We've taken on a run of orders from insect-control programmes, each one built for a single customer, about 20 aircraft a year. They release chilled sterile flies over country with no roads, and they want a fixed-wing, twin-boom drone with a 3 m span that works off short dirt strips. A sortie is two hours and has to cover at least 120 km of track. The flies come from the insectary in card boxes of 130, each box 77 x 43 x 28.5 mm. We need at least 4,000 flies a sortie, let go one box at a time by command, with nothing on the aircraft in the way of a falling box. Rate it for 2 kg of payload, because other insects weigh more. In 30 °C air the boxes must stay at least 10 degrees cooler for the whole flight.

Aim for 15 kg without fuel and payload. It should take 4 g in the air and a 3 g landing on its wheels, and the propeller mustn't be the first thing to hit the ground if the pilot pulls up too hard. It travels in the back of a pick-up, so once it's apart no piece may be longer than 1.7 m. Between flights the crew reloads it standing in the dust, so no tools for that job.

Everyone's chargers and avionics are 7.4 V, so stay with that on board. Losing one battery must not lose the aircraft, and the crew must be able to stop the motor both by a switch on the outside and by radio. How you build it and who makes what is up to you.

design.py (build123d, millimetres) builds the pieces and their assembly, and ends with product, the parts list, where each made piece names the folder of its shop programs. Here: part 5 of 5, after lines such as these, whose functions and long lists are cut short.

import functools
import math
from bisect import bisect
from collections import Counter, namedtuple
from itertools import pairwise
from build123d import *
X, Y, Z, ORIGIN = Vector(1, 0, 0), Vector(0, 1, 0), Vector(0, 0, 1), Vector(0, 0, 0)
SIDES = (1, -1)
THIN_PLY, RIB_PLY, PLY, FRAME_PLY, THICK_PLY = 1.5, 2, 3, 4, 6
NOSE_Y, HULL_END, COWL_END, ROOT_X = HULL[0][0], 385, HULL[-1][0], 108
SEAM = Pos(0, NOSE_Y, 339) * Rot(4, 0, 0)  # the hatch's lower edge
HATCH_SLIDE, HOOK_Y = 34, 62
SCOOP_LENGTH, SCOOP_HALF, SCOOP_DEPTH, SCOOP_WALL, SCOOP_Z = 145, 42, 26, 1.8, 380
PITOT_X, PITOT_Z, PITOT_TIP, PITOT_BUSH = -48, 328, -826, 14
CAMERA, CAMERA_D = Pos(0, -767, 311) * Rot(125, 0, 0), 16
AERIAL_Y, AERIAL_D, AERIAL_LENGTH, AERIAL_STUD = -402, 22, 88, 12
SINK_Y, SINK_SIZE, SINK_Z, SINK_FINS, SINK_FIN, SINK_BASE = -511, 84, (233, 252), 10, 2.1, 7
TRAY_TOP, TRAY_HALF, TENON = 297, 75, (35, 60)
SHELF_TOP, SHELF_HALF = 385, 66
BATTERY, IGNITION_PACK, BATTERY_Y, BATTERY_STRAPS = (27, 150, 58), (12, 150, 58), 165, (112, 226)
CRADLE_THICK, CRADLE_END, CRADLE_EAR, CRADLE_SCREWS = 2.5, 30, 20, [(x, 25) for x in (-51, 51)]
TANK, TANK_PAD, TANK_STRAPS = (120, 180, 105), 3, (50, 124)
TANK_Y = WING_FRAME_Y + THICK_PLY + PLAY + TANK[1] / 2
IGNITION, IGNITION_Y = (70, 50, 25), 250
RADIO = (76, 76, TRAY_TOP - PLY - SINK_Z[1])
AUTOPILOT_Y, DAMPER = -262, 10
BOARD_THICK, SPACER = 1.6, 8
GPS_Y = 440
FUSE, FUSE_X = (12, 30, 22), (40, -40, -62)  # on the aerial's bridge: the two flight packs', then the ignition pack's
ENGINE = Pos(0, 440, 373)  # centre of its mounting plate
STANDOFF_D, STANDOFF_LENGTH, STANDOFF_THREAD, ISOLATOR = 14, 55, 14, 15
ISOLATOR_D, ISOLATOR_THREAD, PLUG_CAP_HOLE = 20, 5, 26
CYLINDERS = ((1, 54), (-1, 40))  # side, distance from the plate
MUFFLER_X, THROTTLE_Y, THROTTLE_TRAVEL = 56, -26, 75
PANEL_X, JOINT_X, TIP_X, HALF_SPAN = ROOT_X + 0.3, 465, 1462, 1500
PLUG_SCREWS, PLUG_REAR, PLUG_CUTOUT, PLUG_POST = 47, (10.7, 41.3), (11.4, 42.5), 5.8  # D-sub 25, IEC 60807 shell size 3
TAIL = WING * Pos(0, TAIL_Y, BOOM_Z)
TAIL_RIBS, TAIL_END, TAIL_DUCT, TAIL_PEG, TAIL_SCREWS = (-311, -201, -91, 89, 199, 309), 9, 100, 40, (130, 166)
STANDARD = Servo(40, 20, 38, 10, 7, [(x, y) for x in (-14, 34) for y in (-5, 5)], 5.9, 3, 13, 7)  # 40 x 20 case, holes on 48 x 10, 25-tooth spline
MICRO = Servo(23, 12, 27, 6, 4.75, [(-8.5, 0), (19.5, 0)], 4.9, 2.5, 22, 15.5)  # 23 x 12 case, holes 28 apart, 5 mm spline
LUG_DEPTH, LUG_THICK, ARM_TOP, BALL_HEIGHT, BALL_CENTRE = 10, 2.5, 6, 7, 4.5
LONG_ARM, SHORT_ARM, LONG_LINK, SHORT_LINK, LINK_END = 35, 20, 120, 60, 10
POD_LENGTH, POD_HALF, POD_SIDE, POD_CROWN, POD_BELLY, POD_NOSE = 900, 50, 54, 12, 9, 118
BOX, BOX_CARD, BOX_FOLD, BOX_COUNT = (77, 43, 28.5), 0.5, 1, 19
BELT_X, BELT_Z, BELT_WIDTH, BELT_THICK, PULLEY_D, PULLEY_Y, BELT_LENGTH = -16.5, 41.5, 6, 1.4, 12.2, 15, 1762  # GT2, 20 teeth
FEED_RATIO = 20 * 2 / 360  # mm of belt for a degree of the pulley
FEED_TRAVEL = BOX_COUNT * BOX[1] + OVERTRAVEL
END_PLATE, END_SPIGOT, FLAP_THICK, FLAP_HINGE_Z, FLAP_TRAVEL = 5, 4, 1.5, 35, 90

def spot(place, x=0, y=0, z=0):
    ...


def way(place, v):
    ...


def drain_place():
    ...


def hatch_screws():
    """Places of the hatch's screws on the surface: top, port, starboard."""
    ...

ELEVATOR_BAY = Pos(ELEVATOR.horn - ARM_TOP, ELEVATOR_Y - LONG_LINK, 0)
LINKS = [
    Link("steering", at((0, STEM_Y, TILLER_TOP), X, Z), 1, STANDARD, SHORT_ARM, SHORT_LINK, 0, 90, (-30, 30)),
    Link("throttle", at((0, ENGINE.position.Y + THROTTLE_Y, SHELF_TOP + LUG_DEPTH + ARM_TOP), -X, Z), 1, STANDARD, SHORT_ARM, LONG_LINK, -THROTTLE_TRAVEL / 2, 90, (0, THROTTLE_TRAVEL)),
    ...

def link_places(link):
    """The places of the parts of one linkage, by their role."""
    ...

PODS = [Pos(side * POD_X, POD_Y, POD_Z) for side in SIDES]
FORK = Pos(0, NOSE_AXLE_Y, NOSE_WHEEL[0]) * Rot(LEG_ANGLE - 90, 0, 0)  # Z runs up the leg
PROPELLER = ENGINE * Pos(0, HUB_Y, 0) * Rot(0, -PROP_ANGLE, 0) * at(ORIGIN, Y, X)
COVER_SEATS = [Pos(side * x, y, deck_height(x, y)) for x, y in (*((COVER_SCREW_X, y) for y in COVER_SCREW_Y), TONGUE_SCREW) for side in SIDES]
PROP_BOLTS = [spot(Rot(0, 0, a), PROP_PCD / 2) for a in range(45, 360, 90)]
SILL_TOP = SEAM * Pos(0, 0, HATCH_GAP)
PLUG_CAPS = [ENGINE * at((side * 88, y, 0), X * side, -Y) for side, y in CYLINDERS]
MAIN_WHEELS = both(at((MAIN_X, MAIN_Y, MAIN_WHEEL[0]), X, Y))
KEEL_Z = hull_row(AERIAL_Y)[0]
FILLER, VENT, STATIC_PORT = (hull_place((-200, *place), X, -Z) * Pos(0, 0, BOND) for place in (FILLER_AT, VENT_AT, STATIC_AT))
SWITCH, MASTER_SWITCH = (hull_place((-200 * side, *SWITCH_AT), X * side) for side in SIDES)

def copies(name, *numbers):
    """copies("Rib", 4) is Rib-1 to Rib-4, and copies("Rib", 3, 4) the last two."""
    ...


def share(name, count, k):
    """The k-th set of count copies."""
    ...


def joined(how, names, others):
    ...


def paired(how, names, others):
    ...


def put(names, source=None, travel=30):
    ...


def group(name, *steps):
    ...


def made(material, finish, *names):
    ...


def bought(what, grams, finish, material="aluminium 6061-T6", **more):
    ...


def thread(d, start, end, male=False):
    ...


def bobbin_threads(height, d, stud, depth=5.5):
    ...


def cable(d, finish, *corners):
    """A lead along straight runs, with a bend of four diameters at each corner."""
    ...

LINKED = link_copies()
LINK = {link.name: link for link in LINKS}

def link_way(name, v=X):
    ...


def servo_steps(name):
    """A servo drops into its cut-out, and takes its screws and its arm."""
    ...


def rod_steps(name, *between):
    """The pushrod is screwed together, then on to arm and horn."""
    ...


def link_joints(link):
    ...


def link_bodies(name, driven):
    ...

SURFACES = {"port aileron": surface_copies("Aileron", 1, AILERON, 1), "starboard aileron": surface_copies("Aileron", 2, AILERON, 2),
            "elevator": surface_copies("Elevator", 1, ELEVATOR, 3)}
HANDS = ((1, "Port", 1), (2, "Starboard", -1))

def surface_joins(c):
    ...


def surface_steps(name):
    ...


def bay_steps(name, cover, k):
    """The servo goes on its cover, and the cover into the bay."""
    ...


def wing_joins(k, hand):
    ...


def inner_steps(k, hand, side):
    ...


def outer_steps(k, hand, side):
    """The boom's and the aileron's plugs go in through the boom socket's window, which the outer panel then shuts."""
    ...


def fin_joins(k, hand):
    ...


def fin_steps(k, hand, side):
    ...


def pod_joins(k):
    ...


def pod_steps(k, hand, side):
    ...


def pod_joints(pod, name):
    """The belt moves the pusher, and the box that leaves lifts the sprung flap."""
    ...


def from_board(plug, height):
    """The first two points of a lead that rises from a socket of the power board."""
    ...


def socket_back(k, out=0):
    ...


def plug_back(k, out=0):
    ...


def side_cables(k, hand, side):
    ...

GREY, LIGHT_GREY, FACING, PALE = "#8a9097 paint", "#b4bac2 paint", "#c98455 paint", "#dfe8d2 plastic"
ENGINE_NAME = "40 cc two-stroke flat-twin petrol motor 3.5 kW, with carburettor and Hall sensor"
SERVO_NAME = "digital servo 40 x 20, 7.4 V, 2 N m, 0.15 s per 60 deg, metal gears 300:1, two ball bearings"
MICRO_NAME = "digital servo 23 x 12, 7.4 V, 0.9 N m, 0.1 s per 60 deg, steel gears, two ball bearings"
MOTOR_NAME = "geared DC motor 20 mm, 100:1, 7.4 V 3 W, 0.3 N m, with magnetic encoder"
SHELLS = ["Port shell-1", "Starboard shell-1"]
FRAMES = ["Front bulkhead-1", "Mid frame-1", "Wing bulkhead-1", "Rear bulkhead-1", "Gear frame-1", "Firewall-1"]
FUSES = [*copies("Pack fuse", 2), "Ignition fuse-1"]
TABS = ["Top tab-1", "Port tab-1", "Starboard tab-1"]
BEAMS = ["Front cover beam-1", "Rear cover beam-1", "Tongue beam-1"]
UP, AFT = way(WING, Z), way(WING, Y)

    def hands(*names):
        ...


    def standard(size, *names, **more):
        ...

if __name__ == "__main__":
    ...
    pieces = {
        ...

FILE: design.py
        **made("PA12", GREY, "Top cover", "Scoop", "Cowl", "Rudder", *hands("wing tip", "boom socket", "servo cover", "fin root", "fin"), "Tail servo cover"),
        **made("PA12", "white plastic", "Hatch hook", "Top tab", "Front cover beam", "Rear cover beam", "Tongue beam", "Nose block", "Fuel bush", "Plug pad", "Tail end rib", "Tail servo frame",
               "Motor frame", "End frame", "Idler yoke", "Pusher", "Pod door", "Tray hanger", *hands("tab", "hard point", "servo frame", "fin cover")),
        **made("PA12", "#c4bfdc plastic", *hands("blister")),
        **made("PA12", "black plastic", "Pod nose", "Pod mount"),
        **made("PA12", LIGHT_GREY, "Nose fork"),
        **made("PC-ABS", "white plastic", "Flap"),
        **made("plywood", "plywood", "Hatch frame", *(name[:-2] for name in FRAMES), "Gear plate", "Tank stop", "Tray", "Shelf", "Servo rail", "Sill", "Doubler", "Root rib", "Inner rib", "Joint rib",
               "Sleeve rib", *(f"Outer rib {n}" for n in "ABCD"), "Inner front spar", "Inner rear spar", "Aileron rib", "Elevator rib", "Tail rib",
               "Pod floor", "Pod deck", "Pod wall", "Rail"),
        **made("plywood", FACING, "Upper facing", "Lower facing", "Inboard facing", "Pylon cheek", "Pylon front"),
        **made("spruce", "spruce", "Main spar", "Tail front spar", "Hinge block", "Aileron block", "Elevator block"),
        **made("spruce", GREY, "Aileron spar", "Aileron nose", "Elevator nose", "Tail rear spar", "Inner leading edge", "Tail leading edge", *hands("leading edge"),
               "Inner trailing edge", "Outer trailing edge", "Aileron trailing edge", "Elevator trailing edge"),
        **made("phenolic laminate", "#6b4a2b plastic", "Centre sleeve", "Inner sleeve", "Outer sleeve"),
        **made("aluminium 6061-T6", "aluminium", "Rear joiner", "Standoff", "Steering block", "Boom plug", "Aileron horn", "Elevator horn", "Rudder horn"),
        **made("aluminium 6061-T6", "black anodised", "Heat sink"),
        **made("aluminium 7075-T6", LIGHT_GREY, "Main bow", "Nose leg"),
        **made("aluminium 7075-T6", "aluminium", "Tiller", "Main joiner"),
        **made("alloy steel 42CrMo4", "zinc steel", "Steering stem", "Main axle"),  # bar as sold, 30 HRC
        **made("stainless steel 303", "stainless steel", "Nose axle"),
        **made("foam", PALE, "Top cap", "Belly cap", "Liner", "Inboard liner", "Upper liner", "Tank pad"),
        **made("aluminium 5052-H32", "aluminium", "Cold tray"),
        **made("steel DC01", "zinc steel", "Battery cradle"),
        **made("FR4", "green plastic", "Power board", "Pod board"),

        "Engine": bought(ENGINE_NAME, 1020, "aluminium", threads=[thread(4, (s * MUFFLER_X, y + dy, -26), (s * MUFFLER_X, y + dy, -16)) for s, y in CYLINDERS for dy in (-16, 16)]),
        "Crankshaft": bought(ENGINE_NAME, 220, "steel", "alloy steel 42CrMo4", threads=[thread(5, p, p - Z * 14) for p in PROP_BOLTS]),
        "Throttle lever": bought(ENGINE_NAME, 8, "steel", "mild steel S235", threads=[thread(3, (SHORT_ARM, 0, 0), (SHORT_ARM, 0, -3))]),
        "Muffler": bought("muffler for a 20 cc cylinder", 50, "aluminium"),
        "Plug cap": bought("screened spark plug cap CM-6", 20, "stainless steel", "stainless steel 304"),
        "Ignition module": bought("twin electronic ignition module 7.4 V 6 W", 130, "aluminium"),
        "Ignition cutoff": bought("optically isolated ignition cut-off switch 7.4 V 5 A", 15, "black plastic", "ABS"),
        "Ignition switch": bought("snap-in rocker switch 13 x 13, 6 A", 5, "#b5281e plastic", "PA6"),
        "Master switch": bought("snap-in two-pole rocker switch 13 x 19, 16 A", 8, "black plastic", "PA6"),
        "Propeller": bought("two-blade beech pusher propeller 21 x 10", 105, "#9a6234 paint", "beech"),
        "Propeller plate": bought("propeller washer 40 mm, four M5 on PCD 29", 12, "aluminium"),
        "Isolator": bought("fail-safe bobbin mount 20 x 15 with interlocked ends, NBR 70 Shore A, M5 male and female", 16, "black rubber", "mild steel S235",
                           threads=bobbin_threads(ISOLATOR, 5, 10, ISOLATOR_THREAD)),
        "Damper": bought("bobbin mount 10 x 10, M3 male and female", 3, "black rubber", "mild steel S235", threads=bobbin_threads(DAMPER, 3, 8)),
        "Board spacer": bought("spacer M3 x 8, male and female", 1.5, "brass", "brass C360", threads=bobbin_threads(SPACER, 3, 8)),
        "Tank": bought("petrol tank 2.1 l with clunk and three-way cap", 140, "white plastic", "HDPE"),
        "Fuel filler": bought("fuel filler dot M8 x 1 for 3 mm line", 4, "black paint", threads=[thread(8, ORIGIN, -Z * 10, True)]),
        "Fuel vent": bought("fuel vent fitting M8 x 1 for 3 mm line", 8, "brass", "brass C360", threads=[thread(8, ORIGIN, -Z * 10, True)]),
        "Leg washer": bought("broad steel washer 5.3 x 25 x 3", 11, "zinc steel", "mild steel S235"),
        "Static port": bought("flush static pressure port for 4 mm line", 0.5, "black paint"),
        "Edge guard": bought("neoprene edge trim for 1.5 mm sheet, cut to 35", 0.8, "#d8c23a plastic", "rubber"),
        "Drain grommet": bought("NBR grommet, 5 mm bore, for an 8 mm hole in a 2 mm wall", 0.3, "black rubber", "rubber"),
        "Autopilot": bought("Veronte autopilot with inertial, magnetic, pressure and satellite sensors, 7.4 V 5 W", 190, "#2d4f8a paint"),
        "Radio": bought("data and video radio modem 7.4 V 8 W", 200, "aluminium"),
        "Radio aerial": bought("stub antenna 900 MHz, M12 panel mount", 55, "black plastic", "brass C360", threads=[thread(12, ORIGIN, Z * 12, True)]),
        "Satellite aerial": bought("GNSS antenna 44 mm, adhesive base", 45, "black plastic", "ABS"),
        "Camera": bought("bullet camera 16 mm, 5 V 1 W", 18, "black plastic"),
        "Pitot": bought("pitot probe 4 mm with mounting bush", 10, "stainless steel", "stainless steel 304"),
        "Pitot bush": bought("pitot probe 4 mm with mounting bush", 6, "black plastic", "ABS"),
        "Battery": bought("lithium pack 2S 7.4 V 10 Ah, with protection board and thermistor", 490, "#27406e plastic", "PVC"),
        "Ignition battery": bought("lithium pack 2S 7.4 V 4.5 Ah, with protection board and thermistor", 220, "#27406e plastic", "PVC"),

        **{name: bought(f"hook-and-loop strap 16 x {length}", length / 60, "black fabric", "fabric") for name, length in (("Battery strap", 300), ("Tank strap", 500), ("Ignition strap", 250))},
        **{name: bought(f"in-line holder with a mini blade fuse, {amps} A", 8, "black plastic", "PA6") for name, amps in (("Pack fuse", 15), ("Ignition fuse", 3))},
        "Grommet": bought("NBR grommet, 5 mm bore, for an 8 mm hole in a 6 mm wall", 0.5, "black rubber", "rubber"),
        "Fly box": bought("card release box 77 x 43 x 28.5 with 130 sterile flies", 4, "card", "card", prop=True),
        "Cold pack": bought("flat gel cold pack 200 x 35 x 8", 55, "#5aa0d8 plastic", "PVC"),
        "Cold probe": bought("sealed NTC temperature probe 10 k", 1, "black plastic", "PC"),
        "Boom": bought("carbon fibre tube 25 x 22, cut to 1055", 180, GREY, "carbon fibre"),
        "Main hub": bought("wheel 116 x 44, ribbed tyre on a nylon hub, 6 mm bore", 35, "white plastic", "PA6"),
        "Main tyre": bought("wheel 116 x 44, ribbed tyre on a nylon hub, 6 mm bore", 95, "black rubber", "rubber"),
        "Nose hub": bought("wheel 94 x 34, ribbed tyre on a nylon hub, 6 mm bore", 28, "light grey plastic", "PA6"),
        "Nose tyre": bought("wheel 94 x 34, ribbed tyre on a nylon hub, 6 mm bore", 62, "black rubber", "rubber"),
        "Steering bush": bought("flanged bronze bush 12 x 15 x 12", 6, "bronze", "sintered bronze"),
        "Servo": bought(SERVO_NAME, 58, "black plastic", "PA6-GF30"),
        "Servo output": bought(SERVO_NAME, 2, "steel", "steel C45", threads=[thread(3, Z * 4, -Z * 3)]),
        "Rudder servo": bought(MICRO_NAME, 18, "black paint"),
        "Rudder servo output": bought(MICRO_NAME, 2, "steel", "steel C45", threads=[thread(MICRO.screw, Z * 4, -Z * 3)]),
        **{name: bought(f"servo arm {length} mm, 25T spline {servo.spline:.0f} mm", length / 10, "#b3202c paint", threads=[thread(3, (length, 0, ARM_TOP), (length, 0, 3))])
           for name, servo, length in (("Long arm", STANDARD, LONG_ARM), ("Short arm", STANDARD, SHORT_ARM), ("Rudder arm", MICRO, SHORT_ARM))},
        "Link ball": bought("ball link M3", 0.8, "brass", "brass C360"),
        "Link eye": bought("ball link M3", 0.6, "black plastic", "PA6-GF30", threads=[thread(3, (18, 0, BALL_CENTRE), (8, 0, BALL_CENTRE))]),
        **{name: bought("pinned hinge point 4.5 mm", 0.5, "white plastic", "PA6") for name in ("Hinge fork", "Hinge tongue")},
        **{name: bought("pinned hinge point 3 mm", 0.15, "white plastic", "PA6") for name in ("Small hinge fork", "Small hinge tongue")},
        "Pod socket": bought("D-sub 25 panel socket, 5 A", 10, "steel", "mild steel S235"),
        "Pod plug": bought("D-sub 25 plug with hood, 5 A", 25, "black plastic", "ABS"),
        "Socket screw": bought("D-sub jack post M3, 11 mm stud", 1.2, "steel", "brass C360", threads=bobbin_threads(PLUG_POST, 3, 11, PLUG_POST - 0.5)),
        "Jack screw": bought("D-sub thumb screw M3 x 30", 3, "black plastic", "mild steel S235", threads=[thread(3, -Z * 22, -Z * 30, True)]),
        "Door screw": bought("knurled thumb screw M3 x 6", 2, "stainless steel", "stainless steel 304", threads=[thread(3, ORIGIN, -Z * 6, True)]),
        "Wing socket": bought("keyed 14-way socket, 3 mm pitch, 5 A", 5, "black plastic", "PA6"),
        "Wing plug": bought("latching 14-way plug, 3 mm pitch, 5 A", 4, "black plastic", "PA6"),
        "Lead socket": bought("keyed round six-pole socket, 3 A", 2.5, "black plastic", "PA6"),
        "Lead plug": bought("latching round six-pole plug, 3 A", 2.5, "black plastic", "PA6"),
        "Cable entry": bought("four-pole right-angle bulkhead connector M8 x 1, 4 A", 5, "black plastic", "brass C360", threads=[thread(8, ORIGIN, Z * 6, True)]),
        "Gearmotor": bought(MOTOR_NAME, 44, "steel", "mild steel S235", threads=[thread(2.5, (x, 0, 0), (x, 0, -5)) for x in (-7.5, 7.5)]),
        "Gearmotor shaft": bought(MOTOR_NAME, 3, "steel", "steel C45"),
        "Pulley": bought("GT2 pulley, 20 teeth, 4 mm bore", 5, "aluminium", threads=[thread(3, (6.5, 0, 8), (2, 0, 8))]),
        "Idler": bought("GT2 idler, 20 teeth, on two ball bearings, 3 mm bore", 3, "aluminium"),
        "Idler core": bought("GT2 idler, 20 teeth, on two ball bearings, 3 mm bore", 2, "steel", "bearing steel 100Cr6"),
        "Belt": bought(f"open-ended toothed belt GT2 x 6, cut to {BELT_LENGTH}", 14, "black rubber", "rubber"),
        "Infrared sensor": bought("reflective infrared sensor 5 V", 1, "black plastic", "PC"),
        **{name: bought("self-closing spring hinge 26 mm, 20 N mm", 2.5, "stainless steel", "stainless steel 304") for name in ("Frame leaf", "Flap leaf")},
        "Thumb screw": bought("thumb screw M5 x 10, 22 mm knob", 6, "black plastic", "mild steel S235", threads=[thread(5, ORIGIN, -Z * 10, True)]),
        **{name: bought("pronged tee nut M5", 2.5, "zinc steel", "mild steel S235", threads=[thread(5, -Z * 5.5, Z * 1.2)]) for name in ("Tee nut", "Root nut", "Firewall nut")},
        "End washer": bought("wide washer ISO 7093 M3", 0.35, "stainless steel", "stainless steel 304"),
        **standard("INSERT M3x5", "Cover insert", "Cowl insert", "Idler insert", "Tension insert", "Door insert"),
        **standard("INSERT M4x4", "Boom insert"),
        **standard("INSERT M4x6", "Hatch insert", "Tail insert", "Lock insert"),
        **standard("INSERT M5x8", "Wing insert", "Mount insert"),
        **standard("ISO7380 M2.5x6", "Motor screw", "Rudder arm screw"),
        **standard("ISO7380 M3x6", "Equipment screw"),
        **standard("ISO7380 M3x8", "Cowl screw", "End screw", "Arm screw"),
        **standard("ISO7380 M3x10", "Link screw", "Cradle screw"),
        **standard("ISO7380 M3x14", "Tension screw"),
        **standard("ISO7380 M4x8", "Hatch screw", finish="blackened steel"),
        **standard("ISO7380 M4x8", "Boom lock screw"),
        **standard("ISO7380 M4x12", "Tail screw", "Wing lock screw"),
        **standard("ISO7380 M5x10", "Pylon screw"),
        **standard("ISO7380 M5x14", "Bow screw"),
        **standard("ISO7380 M5x16", "Leg screw"),
        **standard("ISO4762 M3x10", "Cover screw"),
        **standard("ISO4762 M3x25", "Idler screw"),
        **standard("ISO4762 M3x50", "Radio screw"),
        **standard("ISO4762 M4x20", "Block screw"),
        **standard("ISO4762 M4x40", "Muffler screw"),
        **standard("ISO4762 M5x10", "Engine screw"),
        **standard("ISO4762 M5x16", "Mount screw", "Root screw"),
        **standard("ISO4762 M5x35", "Propeller screw"),
        **standard("TAPPING 2.2x6.5", "Bay screw", "Pod board screw", "Flap screw", "Floor screw"),
        **standard("TAPPING 2.2x9.5", "Nose screw", "Belt screw", "Side screw", "Stop screw"),
        **standard("TAPPING 2.2x13", "Servo screw"),
        **standard("ISO4026 M3x5", "Pulley screw"),
        **standard("ISO10511 M3", "Tray nut", "Cradle nut", "Socket nut"),
        **standard("ISO7040 M6", "Axle nut"),
        **standard("ISO4035 M8x1", "Fuel nut"),
        **standard("ISO4035 M8x1", "Entry nut", finish="blackened steel"),
        **standard("ISO4035 M12", "Aerial nut"),
        **standard("ISO7089 M4", "Block washer"),
        **standard("ISO7089 M5", "Engine washer", "Root washer"),
        **standard("ISO7089 M6", "Wheel washer"),
        **standard("DIN6799 5", "Wheel clip"),
        **standard("ISO2338 3x16", "Stem dowel"),
        **standard("ISO2338 3x50", "Pylon pin"),
        **standard("ISO2338 8x40", "Wing dowel"),
        **standard("ROD M5x20", "Firewall stud"),
        **standard("ROD M3x100", "Long pushrod"),
        **standard("ROD M3x40", "Short pushrod")}

    def battery_end(x, z=CRADLE_END + 25):
        # The packs' leads leave above the cradle's steel end wall
        return spot(SILL_TOP, x, BATTERY_Y + BATTERY[1] / 2, z)

    def fuse_end(k, end):
        """The last two points of a lead to a fuse's front (-1) or rear (1) end."""
        return [spot(SILL_TOP, FUSE_X[k], GPS_Y + end * (FUSE[1] / 2 + out), 6) for out in (25, 0)]

    def autopilot_port(x, out=0):
        return x, AUTOPILOT_Y - 42 - out, TRAY_TOP + DAMPER + 22

    def servo_lead(name, out=0):
        return spot(link_places(LINK[name])["case"][0], -STANDARD.shaft - out, 0, 4 - STANDARD.height)

    TANK_CAP = Pos(0, TANK_Y + 62, TRAY_TOP + TANK_PAD + TANK[2] + 9)

    product = {
        "name": "Twin-boom insect-release UAV",
        "yearly": 20,
        "pieces": pieces,
        "bodies": {
            "airframe": SHELLS,
            **link_bodies("steering", ["Steering stem-1", "Nose leg-1", "Nose fork-1", "Nose axle-1", "Stem dowel-1", "Leg washer-1", "Leg screw-1", "Tiller-1",
                                       *copies("End washer", 3), *copies("End screw", 3)]),
            **link_bodies("throttle", ["Throttle lever-1"]),
            **{body: names for name, c in SURFACES.items() for body, names in link_bodies(name, [c["nose"], c["strip"], *c["skins"], *c["ribs"], *c["blocks"], *c["tongues"]]).items()},
            "nose wheel": ["Nose hub-1", "Nose tyre-1"],
            "propeller": ["Crankshaft-1", "Propeller-1", "Propeller plate-1", *copies("Propeller screw", 4)],
            **{body: names for k, hand, _ in HANDS for body, names in {
                **link_bodies(hand.lower() + " rudder", [f"Rudder-{k}", f"Rudder horn-{k}", *share("Small hinge tongue", 3, k)]),
                hand.lower() + " wheel": [f"Main hub-{k}", f"Main tyre-{k}"],
                hand.lower() + " feed": [f"Pusher-{k}", f"Belt screw-{k}", *share("Fly box", BOX_COUNT, k)],  # the boxes lie loose, and fall once they are out
                hand.lower() + " pulley": [f"Gearmotor shaft-{k}", f"Pulley-{k}", f"Pulley screw-{k}"],
                hand.lower() + " idler": [f"Idler-{k}"],
                hand.lower() + " flap": [f"Flap-{k}", f"Flap leaf-{k}"]}.items()}},
        # Screws in metal threads that stay in between flights are set with thread locker, and the pushrods are gripped by their nylon eyes: neither is listed
        "joins": [
            [*SHELLS, "glue"],
            *joined("glue", SHELLS, [*FRAMES, "Sill-1", *BEAMS, "Nose block-1"]),
            *paired("glue", SHELLS, copies("Doubler", 2)), *paired("glue", SHELLS, copies("Scoop", 2)),
            *joined("glue", "Tray-1", FRAMES[:4]), *joined("glue", "Sill-1", FRAMES[:2]), *joined("glue", "Gear plate-1", FRAMES[3:5]),
            *joined("glue", "Shelf-1", ["Rear bulkhead-1", "Firewall-1"]), *joined("glue", ["Centre sleeve-1", "Rear joiner-1"], copies("Doubler", 2)),
            *joined("glue", "Tray-1", copies("Servo rail", 2)), *joined("glue", "Shelf-1", copies("Servo rail", 3, 4)),
            *joined("glue", "Hatch-1", ["Hatch frame-1", *TABS]), ["Hatch hook-1", "Hatch frame-1", "glue"], *paired("press", copies("Hatch insert", 3), TABS),
            *(j for k, beam in enumerate(BEAMS, 1) for j in joined("press", share("Cover insert", 2, k), beam)), *joined("glue", copies("Edge guard", 2), "Cowl-1"),
            *joined("press", copies("Cowl insert", 4), "Cowl-1"), *joined("glue", "Nose block-1", ["Camera-1", "Pitot bush-1"]),
            *paired("snap", ["Master switch-1", "Ignition switch-1"], SHELLS), *joined("glue", [*copies("Fuel bush", 2), "Static port-1"], SHELLS[1]),
            *joined("glue", copies("Wing socket", 2), "Rear bulkhead-1"), *paired("snap", copies("Wing plug", 2), copies("Wing socket", 2)),
            ["Lead socket-5", "Port fin root-1", "glue"], *paired("snap", copies("Lead plug", 5), copies("Lead socket", 5)),
            *joined("glue", ["Satellite aerial-1", *FUSES], "Sill-1"), *joined("glue", ["Tank pad-1", "Ignition cutoff-1"], "Tray-1"),  # by double-sided tape
            # The straps close by hook and loop
            *joined("tie", copies("Battery strap", 2), ["Sill-1", "Battery-1", "Battery-2", "Ignition battery-1"]),
            *joined("tie", copies("Tank strap", 2), ["Tray-1", "Tank-1"]), *joined("tie", "Ignition strap-1", ["Shelf-1", "Ignition module-1"]),
            *joined("press", copies("Plug cap", 2), "Engine-1"), *joined("press", copies("Tee nut", 4), "Gear plate-1"), *joined("press", copies("Firewall nut", 4), "Firewall-1"),
            *joined("press", copies("Steering bush", 2), "Steering block-1"), ["Stem dowel-1", "Steering stem-1", "press"], ["Nose fork-1", "Nose leg-1", "glue"],
            *(j for c in SURFACES.values() for j in surface_joins(c)),
            *joined("glue", ["Tail upper skin-1", "Tail lower skin-1", "Tail front spar-1", "Tail rear spar-1"], copies("Tail rib", len(TAIL_RIBS)) + copies("Tail end rib", 2)),
            *joined("glue", ["Tail upper skin-1", "Tail lower skin-1"], ["Tail front spar-1", "Tail rear spar-1", "Tail leading edge-1"]), *joined("glue", "Tail leading edge-1", copies("Tail end rib", 2)),
            ["Tail servo frame-1", "Tail lower skin-1", "glue"], *joined("glue", SURFACES["elevator"]["forks"] + SURFACES["elevator"]["seats"], "Tail rear spar-1"),
            *(j for k, hand, _ in HANDS for j in (*wing_joins(k, hand), *fin_joins(k, hand), *pod_joins(k)))],
        "joints": [
            *(joint for link in LINKS for joint in link_joints(link)),
            {"name": "propeller", "type": "hinge", "on": "airframe", "moves": "propeller", "at": spot(PROPELLER, z=-44), "axis": -Y},  # clockwise from behind
            {"name": "nose wheel", "type": "hinge", "on": "steering", "moves": "nose wheel", "at": FORK.position, "axis": X},
            *({"name": hand.lower() + " wheel", "type": "hinge", "on": "airframe", "moves": hand.lower() + " wheel", "at": MAIN_WHEELS[k - 1].position, "axis": X} for k, hand, _ in HANDS),
            *(joint for k, hand, _ in HANDS for joint in pod_joints(PODS[k - 1], hand.lower()))],
        "loops": [{"between": [link.name + " rod", link.name], "at": spot(link_places(link)["balls"][1], z=BALL_CENTRE), "axis": link_way(link.name)} for link in LINKS],
        "stops": [stop for k, hand, _ in HANDS for stop in (
            {"joint": hand.lower() + " feed", "at": 0, "between": [f"Pusher-{k}", f"Motor frame-{k}"]},
            {"joint": hand.lower() + " feed", "at": FEED_TRAVEL, "between": [f"Pusher-{k}", f"Idler yoke-{k}"]},
            {"joint": hand.lower() + " flap", "at": 0, "between": [f"Flap-{k}", f"End frame-{k}"]})],
        "couples": [couple for k, hand, _ in HANDS for couple in (
            {"follows": hand.lower() + " feed", "drive": hand.lower() + " pulley", "ratio": FEED_RATIO, "between": [f"Pusher-{k}", f"Pulley-{k}"], "belt": f"Belt-{k}"},
            {"follows": hand.lower() + " idler", "drive": hand.lower() + " pulley", "between": [f"Idler-{k}", f"Pulley-{k}"], "belt": f"Belt-{k}"})],
        "drives": [
            *({"joint": link.name, "by": LINKED[link.name]["case"] + LINKED[link.name]["output"], "brake": False,
               **({"rated": 0.8, "peak": 2, "speed": 400} if link.servo is STANDARD else {"rated": 0.35, "peak": 0.9, "speed": 600})} for link in LINKS),
            {"joint": "propeller", "by": ["Engine-1", "Crankshaft-1"], "rated": 3.5, "peak": 4, "speed": 45000, "brake": False},
            *({"joint": hand.lower() + " pulley", "by": [f"Gearmotor-{k}", f"Gearmotor shaft-{k}"], "rated": 0.1, "peak": 0.3, "speed": 720, "brake": False} for k, hand, _ in HANDS)],
        "tools": [{"on": f"Pod floor-{k}", "at": spot(PODS[k - 1], 0, POD_LENGTH / 2, THIN_PLY), "payload_kg": 1} for k, _, _ in HANDS],
        "balances": True,  # it flies
        "rolls": {"along": -Y, "wheels": [["nose wheel", "Nose tyre-1"], ["port wheel", "Main tyre-1"], ["starboard wheel", "Main tyre-2"]]},
        # Rails: two 2S packs, each through a 15 A fuse, a pole of the master switch and a 15 A Schottky diode, give the 7 V bus
        #   (3 A running; a stalled servo takes 2.5 A, a rudder's 1.2 A). Every branch has its own fuse on the power board.
        #   The autopilot (0.7 A) has two feeds; the radio (1.3 A) has its own, and gives the camera 5 V; each pod makes its own 5 V (0.1 A).
        #   The third pack feeds only the ignition (7.4 V, 0.8 A), through a 3 A fuse. On the power board it meets a 3 A branch of the bus, each behind a Schottky diode.
        #   From there one lead runs through the red side switch and the optical cut-off in series: either stops the engine.
        # Steering, throttle, elevator, aileron and rudder servos: a fused feed and one autopilot pulse output each, by three cores from the power board.
        #   The wings' leads part at a 14-way plug under the top cover, and at round plugs at each panel's joint, each boom's nose and the tailplane's port end.
        # Engine: Hall sensor lead to the ignition module, and a screened lead from there to each plug cap. The cut-off opens when its pulse or the bus fails.
        # Pods: four-core lead (supply and serial line) by the wing's socket to the pod board, whose bridge drives the gearmotor (1.6 A stalled);
        #   encoder, home sensor, box counter and temperature probe each have a socket on that board.
        "cables": [
            *(cable(d, "red plastic", start, start + Y * 40, *fuse_end(k, -1)) for k, (d, start) in enumerate(((4, battery_end(20)), (4, battery_end(-20)), (3, battery_end(0, 45))))),
            *(lead for k, (plug, pole) in enumerate((("battery A", 3), ("battery B", -3))) for lead in (
                cable(4, "red plastic", *fuse_end(k, 1)[::-1], spot(MASTER_SWITCH, 5, pole, -50 - 8 * k), spot(MASTER_SWITCH, 5, pole, -15)),
                cable(4, "red plastic", *from_board(plug, 345), spot(MASTER_SWITCH, -5, pole, -42 - 8 * k), spot(MASTER_SWITCH, -5, pole, -15)))),
            cable(3, "red plastic", *from_board("radio", 330), (62, -200, 312), (62, -340, 312), (40, -380, 305), (26, -440, 270), (26, SINK_Y + RADIO[1] / 2, 270)),
            cable(4, "clear", spot(STATIC_PORT, z=-9), spot(STATIC_PORT, z=-30), (-70, -100, 400), autopilot_port(-60, 10) + Z * 15, autopilot_port(-10, 22) + Z * 4, autopilot_port(-10)),
            cable(5, "grey plastic", *from_board("autopilot", TRAY_TOP + DAMPER + 22), (0, AUTOPILOT_Y + 48, TRAY_TOP + DAMPER + 22)),
            cable(3, "grey plastic", autopilot_port(20), autopilot_port(20, 55), (20, -440, 280), (20, SINK_Y + RADIO[1] / 2, 280)),
            cable(2.5, "black plastic", (0, SINK_Y + RADIO[1] / 2, 275), (0, AERIAL_Y, 275), (0, AERIAL_Y, KEEL_Z + 12)),
            cable(2.5, "black plastic", autopilot_port(0), autopilot_port(0, 80), spot(SILL_TOP, 0, GPS_Y - 45, 4), spot(SILL_TOP, 0, GPS_Y - 22, 4)),
            cable(4, "clear", (PITOT_X, PITOT_TIP + 124, PITOT_Z), (PITOT_X, -420, PITOT_Z), autopilot_port(-20, 40), autopilot_port(-20)),
            cable(2, "black plastic", spot(CAMERA, z=-22), spot(CAMERA, z=-36), (45, -660, 326), (45, -440, 322), (32, -440, 280), (32, SINK_Y + RADIO[1] / 2, 280)),
            cable(3, "orange plastic", *from_board("steering", 330), (-62, -200, 312), (-62, -340, 312), (-44, -380, 305), (-44, -420, 275), servo_lead("steering", 34), servo_lead("steering")),
            cable(3, "orange plastic", *from_board("throttle", 350), (72, -30, 350), (72, 240, 350), servo_lead("throttle", 30), servo_lead("throttle")),
            cable(3, "orange plastic", *from_board("cut-off", 336), (-58, -55, 336), (-58, -55, TRAY_TOP + 9)),
            cable(3, "red plastic", *fuse_end(2, 1)[::-1], *from_board("ignition pack", 345)[::-1]),
            cable(3, "red plastic", *from_board("ignition", 357), spot(SWITCH, 3, z=-50), spot(SWITCH, 3, z=-15)),
            cable(3, "red plastic", spot(SWITCH, -3, z=-15), spot(SWITCH, -3, z=-55), (-62, -90, TRAY_TOP + 5), (-62, -67, TRAY_TOP + 5)),
            cable(3, "red plastic", (-62, -23, TRAY_TOP + 5), (-68, 5, TRAY_TOP + 12), (-72, 190, SHELF_TOP + 18), (-25, 203, SHELF_TOP + 16), (-25, IGNITION_Y - IGNITION[1] / 2, SHELF_TOP + 16)),
            *(cable(6, "stainless steel", spot(place, 24, 0, 28), (side * 115, HULL_END, SCOOP_Z - 2), (side * 89, HULL_END - 50, SCOOP_Z), (side * 70, 305, SHELF_TOP + 12),
                    (side * 56, IGNITION_Y + 17, SHELF_TOP + 12), (side * IGNITION[0] / 2, IGNITION_Y + 17, SHELF_TOP + 12)) for place, side in zip(PLUG_CAPS, SIDES)),
            cable(2.5, "black plastic", spot(ENGINE, 0, 96, 18), spot(ENGINE, 0, 96, 40), spot(ENGINE, 18, 10, 50), spot(ENGINE, 18, IGNITION_Y + 17 - ENGINE.position.Y, 50), (18, IGNITION_Y + 17, SHELF_TOP + IGNITION[2])),
            cable(5, "yellow plastic", spot(TANK_CAP, 0, 17), spot(TANK_CAP, 0, 35), (-18, 250, ENGINE.position.Z + 46), spot(ENGINE, -18, -110, 44), spot(ENGINE, -18, -45, 44),
                  spot(ENGINE, -11, -10, 15)),
            cable(5, "yellow plastic", spot(TANK_CAP, -17), spot(TANK_CAP, -45), spot(FILLER, z=-30), spot(FILLER, z=-10)),
            cable(5, "yellow plastic", spot(TANK_CAP, -10, 13.8), spot(VENT, z=-45), spot(VENT, z=-10)),
            cable(2.5, "orange plastic", socket_back(1) + X * 2 - Z * 2, socket_back(5, 12) - Z * 2, socket_back(5) - Z * 2),
            cable(3, "orange plastic", plug_back(5), spot(TAIL, 70, TAIL_DUCT), spot(TAIL, 40, TAIL_DUCT + 14, 2), spot(TAIL, -45, TAIL_DUCT + 14, 2),
                  spot(TAIL * ELEVATOR_BAY, -STANDARD.height - 21, 15), spot(TAIL * ELEVATOR_BAY, -STANDARD.height, 15)),
            *(lead for hand in HANDS for lead in side_cables(*hand))],
        "order": [
            put("Wing bulkhead-1"),
            group("tray", put("Tray-1"), put(copies("Damper", 4) + copies("Board spacer", 4), Z), put(copies("Tray nut", 8) + copies("Servo rail", 2), -Z), *servo_steps("steering")),
            put("@tray", -Y, 240), put("Mid frame-1", -Z, 120),
            group("front bulkhead", put("Steering block-1"), put("Steering bush-1", Z), put("Steering bush-2", -Z), put("Front bulkhead-1", Y),
                  put(copies("Block washer", 4), Y), put(copies("Block screw", 4), Y)),
            put("@front bulkhead", -Y), put("Rear bulkhead-1", Y), put("Gear plate-1", Y), put(copies("Tee nut", 4), Z), put("Gear frame-1", Y),
            put("Shelf-1", Y), put(copies("Servo rail", 3, 4), -Z), *servo_steps("throttle"), put("Ignition module-1", Z), {"put": ["Ignition strap-1"], "in_place": "tied"},
            group("firewall", put("Firewall-1"), put(copies("Grommet", 2), Y), put(copies("Firewall nut", 4), -Y), put(copies("Firewall stud", 4), Y), put(copies("Standoff", 4), Y), put(copies("Isolator", 4), Y)),
            put("@firewall", Y), *rod_steps("throttle", put(["Engine-1", "Crankshaft-1", "Throttle lever-1"], Y, 70), put(copies("Engine washer", 4), Y), put(copies("Engine screw", 4), Y)),
            put(copies("Muffler", 2), -Z), put(copies("Muffler screw", 4), -Z, 45),
            put("Radio-1", -Z, 60), put("Heat sink-1", -Z), put(copies("Radio screw", 4), Z, 55),
            put("Tank pad-1", Z), put("Tank-1", Z, 120), {"put": copies("Tank strap", 2), "in_place": "tied"}, put("Tank stop-1", Z, 60), put(copies("Stop screw", 2), -Y),
            put("Sill-1", Z), put(copies("Wing socket", 2), -Y),
            group("port shell", put(SHELLS[0]), put(["Scoop-1", "Doubler-1"], -X, 120), put(BEAMS, -X - Z * 0.1, 110)),
            put("@port shell", X, 220), put("Nose block-1", -X, 40),
            group("starboard shell", put(SHELLS[1]), put(["Scoop-2", "Doubler-2", *copies("Fuel bush", 2)], X, 120), put(["Fuel filler-1", "Fuel vent-1", "Static port-1"], -X),
                  put(copies("Fuel nut", 2), X), put("Drain grommet-1", way(drain_place(), Z))),
            put("@starboard shell", -X, 130),
            put("Centre sleeve-1", X, 230), put("Rear joiner-1", X, 350), put(copies("Cover insert", len(COVER_SEATS)), Z),
            put("Camera-1", way(CAMERA, Z)), put(["Pitot-1", "Pitot bush-1"], -Y, 90), put("Ignition switch-1", way(SWITCH, Z)), put("Master switch-1", way(MASTER_SWITCH, Z)),
            put("Radio aerial-1", -Z), put("Aerial nut-1", Z),
            group("nose gear", put("Steering stem-1"), put("Stem dowel-1", -Z), put("Nose leg-1", -Z), put("Leg washer-1", -Z), put("Leg screw-1", -Z),
                  put("Nose fork-1", way(FORK, -Z), 45), put(["Nose hub-1", "Nose tyre-1"], way(FORK, -Z), 70), put("Nose axle-1", X, 60),
                  *(put(f"{name}-{k}", X * side) for k, _, side in HANDS for name in ("End washer", "End screw"))),
            put("@nose gear", -Z, 80), put("Tiller-1", Z, 50), put("End washer-3", Z, 50), put("End screw-3", Z, 50), *rod_steps("steering"),
            put("Main bow-1", -Z), put(copies("Bow screw", 4), -Z),
            *(step for k, _, side in HANDS for step in (
                put(f"Main axle-{k}", X * side), put(f"Axle nut-{k}", -X * side), put([f"Main hub-{k}", f"Main tyre-{k}"], X * side, 60),
                put(f"Wheel washer-{k}", X * side), put(f"Wheel clip-{k}", -Y, 9))),
            {"put": ["Ignition cutoff-1"], "path": [Z * 40, -Y * 120, Z * 200]}, put("Autopilot-1", Z, 90), put("Power board-1", Z, 90), put(copies("Equipment screw", 8), Z),
            put("Battery cradle-1", Z), put(copies("Cradle screw", 2), way(SEAM, Z)), {"put": copies("Cradle nut", 2), "path": [way(SEAM, -Z) * 9, way(SEAM, Y) * 130, Z * 80]},
            put(["Satellite aerial-1", *FUSES], Z), put("Ignition battery-1", way(SEAM, Z)), put(copies("Battery", 2), way(SEAM, Z), 70), {"put": copies("Battery strap", 2), "in_place": "tied"},
            group("cowl", put("Cowl-1"), put(copies("Cowl insert", 2), X), put(copies("Cowl insert", 3, 4), -X), put(copies("Edge guard", 2), -Y)), put("@cowl", Y, 230),
            *(put([*share("Cowl screw", 2, k), f"Plug cap-{k}"], X * side) for k, _, side in HANDS),
            put("Propeller-1", Y), put("Propeller plate-1", Y), put(copies("Propeller screw", 4), Y, 40),
            put("Main joiner-1", X, 860), *(step for hand in HANDS for step in inner_steps(*hand)),
            group("tail", put("Tail front spar-1"), put(copies("Tail rib", len(TAIL_RIBS)), AFT), put("Tail rear spar-1", AFT), put(SURFACES["elevator"]["seats"], -AFT),
                  *(put(names, X * side) for k, _, side in HANDS for names in (f"Tail end rib-{k}", share("Tail insert", 2, k))),
                  put("Tail leading edge-1", -AFT), put("Tail lower skin-1", -UP), put("Tail servo frame-1", UP), put("Tail upper skin-1", UP),
                  *surface_steps("elevator"), *bay_steps("elevator", "Tail servo cover-1", 1), *(step for hand in HANDS for step in fin_steps(*hand))),
            put("@tail", AFT, 170), put(copies("Boom lock screw", 2), -UP), *(step for hand in HANDS for step in outer_steps(*hand)),
            *(step for hand in HANDS for step in pod_steps(*hand)),
            put("Top cover-1", Z), put(copies("Cover screw", len(COVER_SEATS)), Z),
            group("hatch", put("Hatch-1"), *(step for k, (tab, place) in enumerate(zip(TABS, hatch_screws()), 1) for step in (put(tab, way(place, -Z)), put(f"Hatch insert-{k}", way(place, Z)))),
                  group("hatch frame", put("Hatch frame-1"), put("Hatch hook-1", way(SEAM, Y), 40)), put("@hatch frame", way(SEAM, -Z))),
            {"put": ["@hatch"], "path": [way(SEAM, -Y) * HATCH_SLIDE, way(SEAM, Z) * 180]},
            *(put(f"Hatch screw-{k}", way(place, Z)) for k, place in enumerate(hatch_screws(), 1))],
        "show": [
            {"move": {"port aileron": 20, "starboard aileron": -20, "elevator": -25, "port rudder": 25, "starboard rudder": -25, "steering": 30}, "seconds": 0.8},
            {"move": {"port aileron": -20, "starboard aileron": 20, "elevator": 25, "port rudder": -25, "starboard rudder": 25, "steering": -30}, "seconds": 1},
            {"move": {"port aileron": 0, "starboard aileron": 0, "elevator": 0, "port rudder": 0, "starboard rudder": 0, "steering": 0, "throttle": 20, "propeller": 360}, "seconds": 0.8},
            {"move": {"throttle": THROTTLE_TRAVEL, "propeller": 1800, "elevator": -15, "roll": 500}, "seconds": 1.6, "steady": True},
            {"move": {"port pulley": 3 / FEED_RATIO, "port flap": FLAP_TRAVEL, "propeller": 2160, "elevator": 0, "roll": 600}, "seconds": 0.3, "steady": True},
            {"move": {"port pulley": BOX[1] / FEED_RATIO, "propeller": 2880, "roll": 800}, "seconds": 0.6, "steady": True},
            {"move": {"starboard pulley": 3 / FEED_RATIO, "starboard flap": FLAP_TRAVEL, "propeller": 3240, "roll": 900}, "seconds": 0.3, "steady": True},
            {"move": {"starboard pulley": BOX[1] / FEED_RATIO, "propeller": 3960, "roll": 1100}, "seconds": 0.6, "steady": True}],
        # With formed shells, plywood skins and a metal undercarriage it weighs 17 kg without fuel
        "spec": {"size": [2 * HALF_SPAN, None, None], "grams": 15000, "volts": 7.4, "run_hours": 2}}
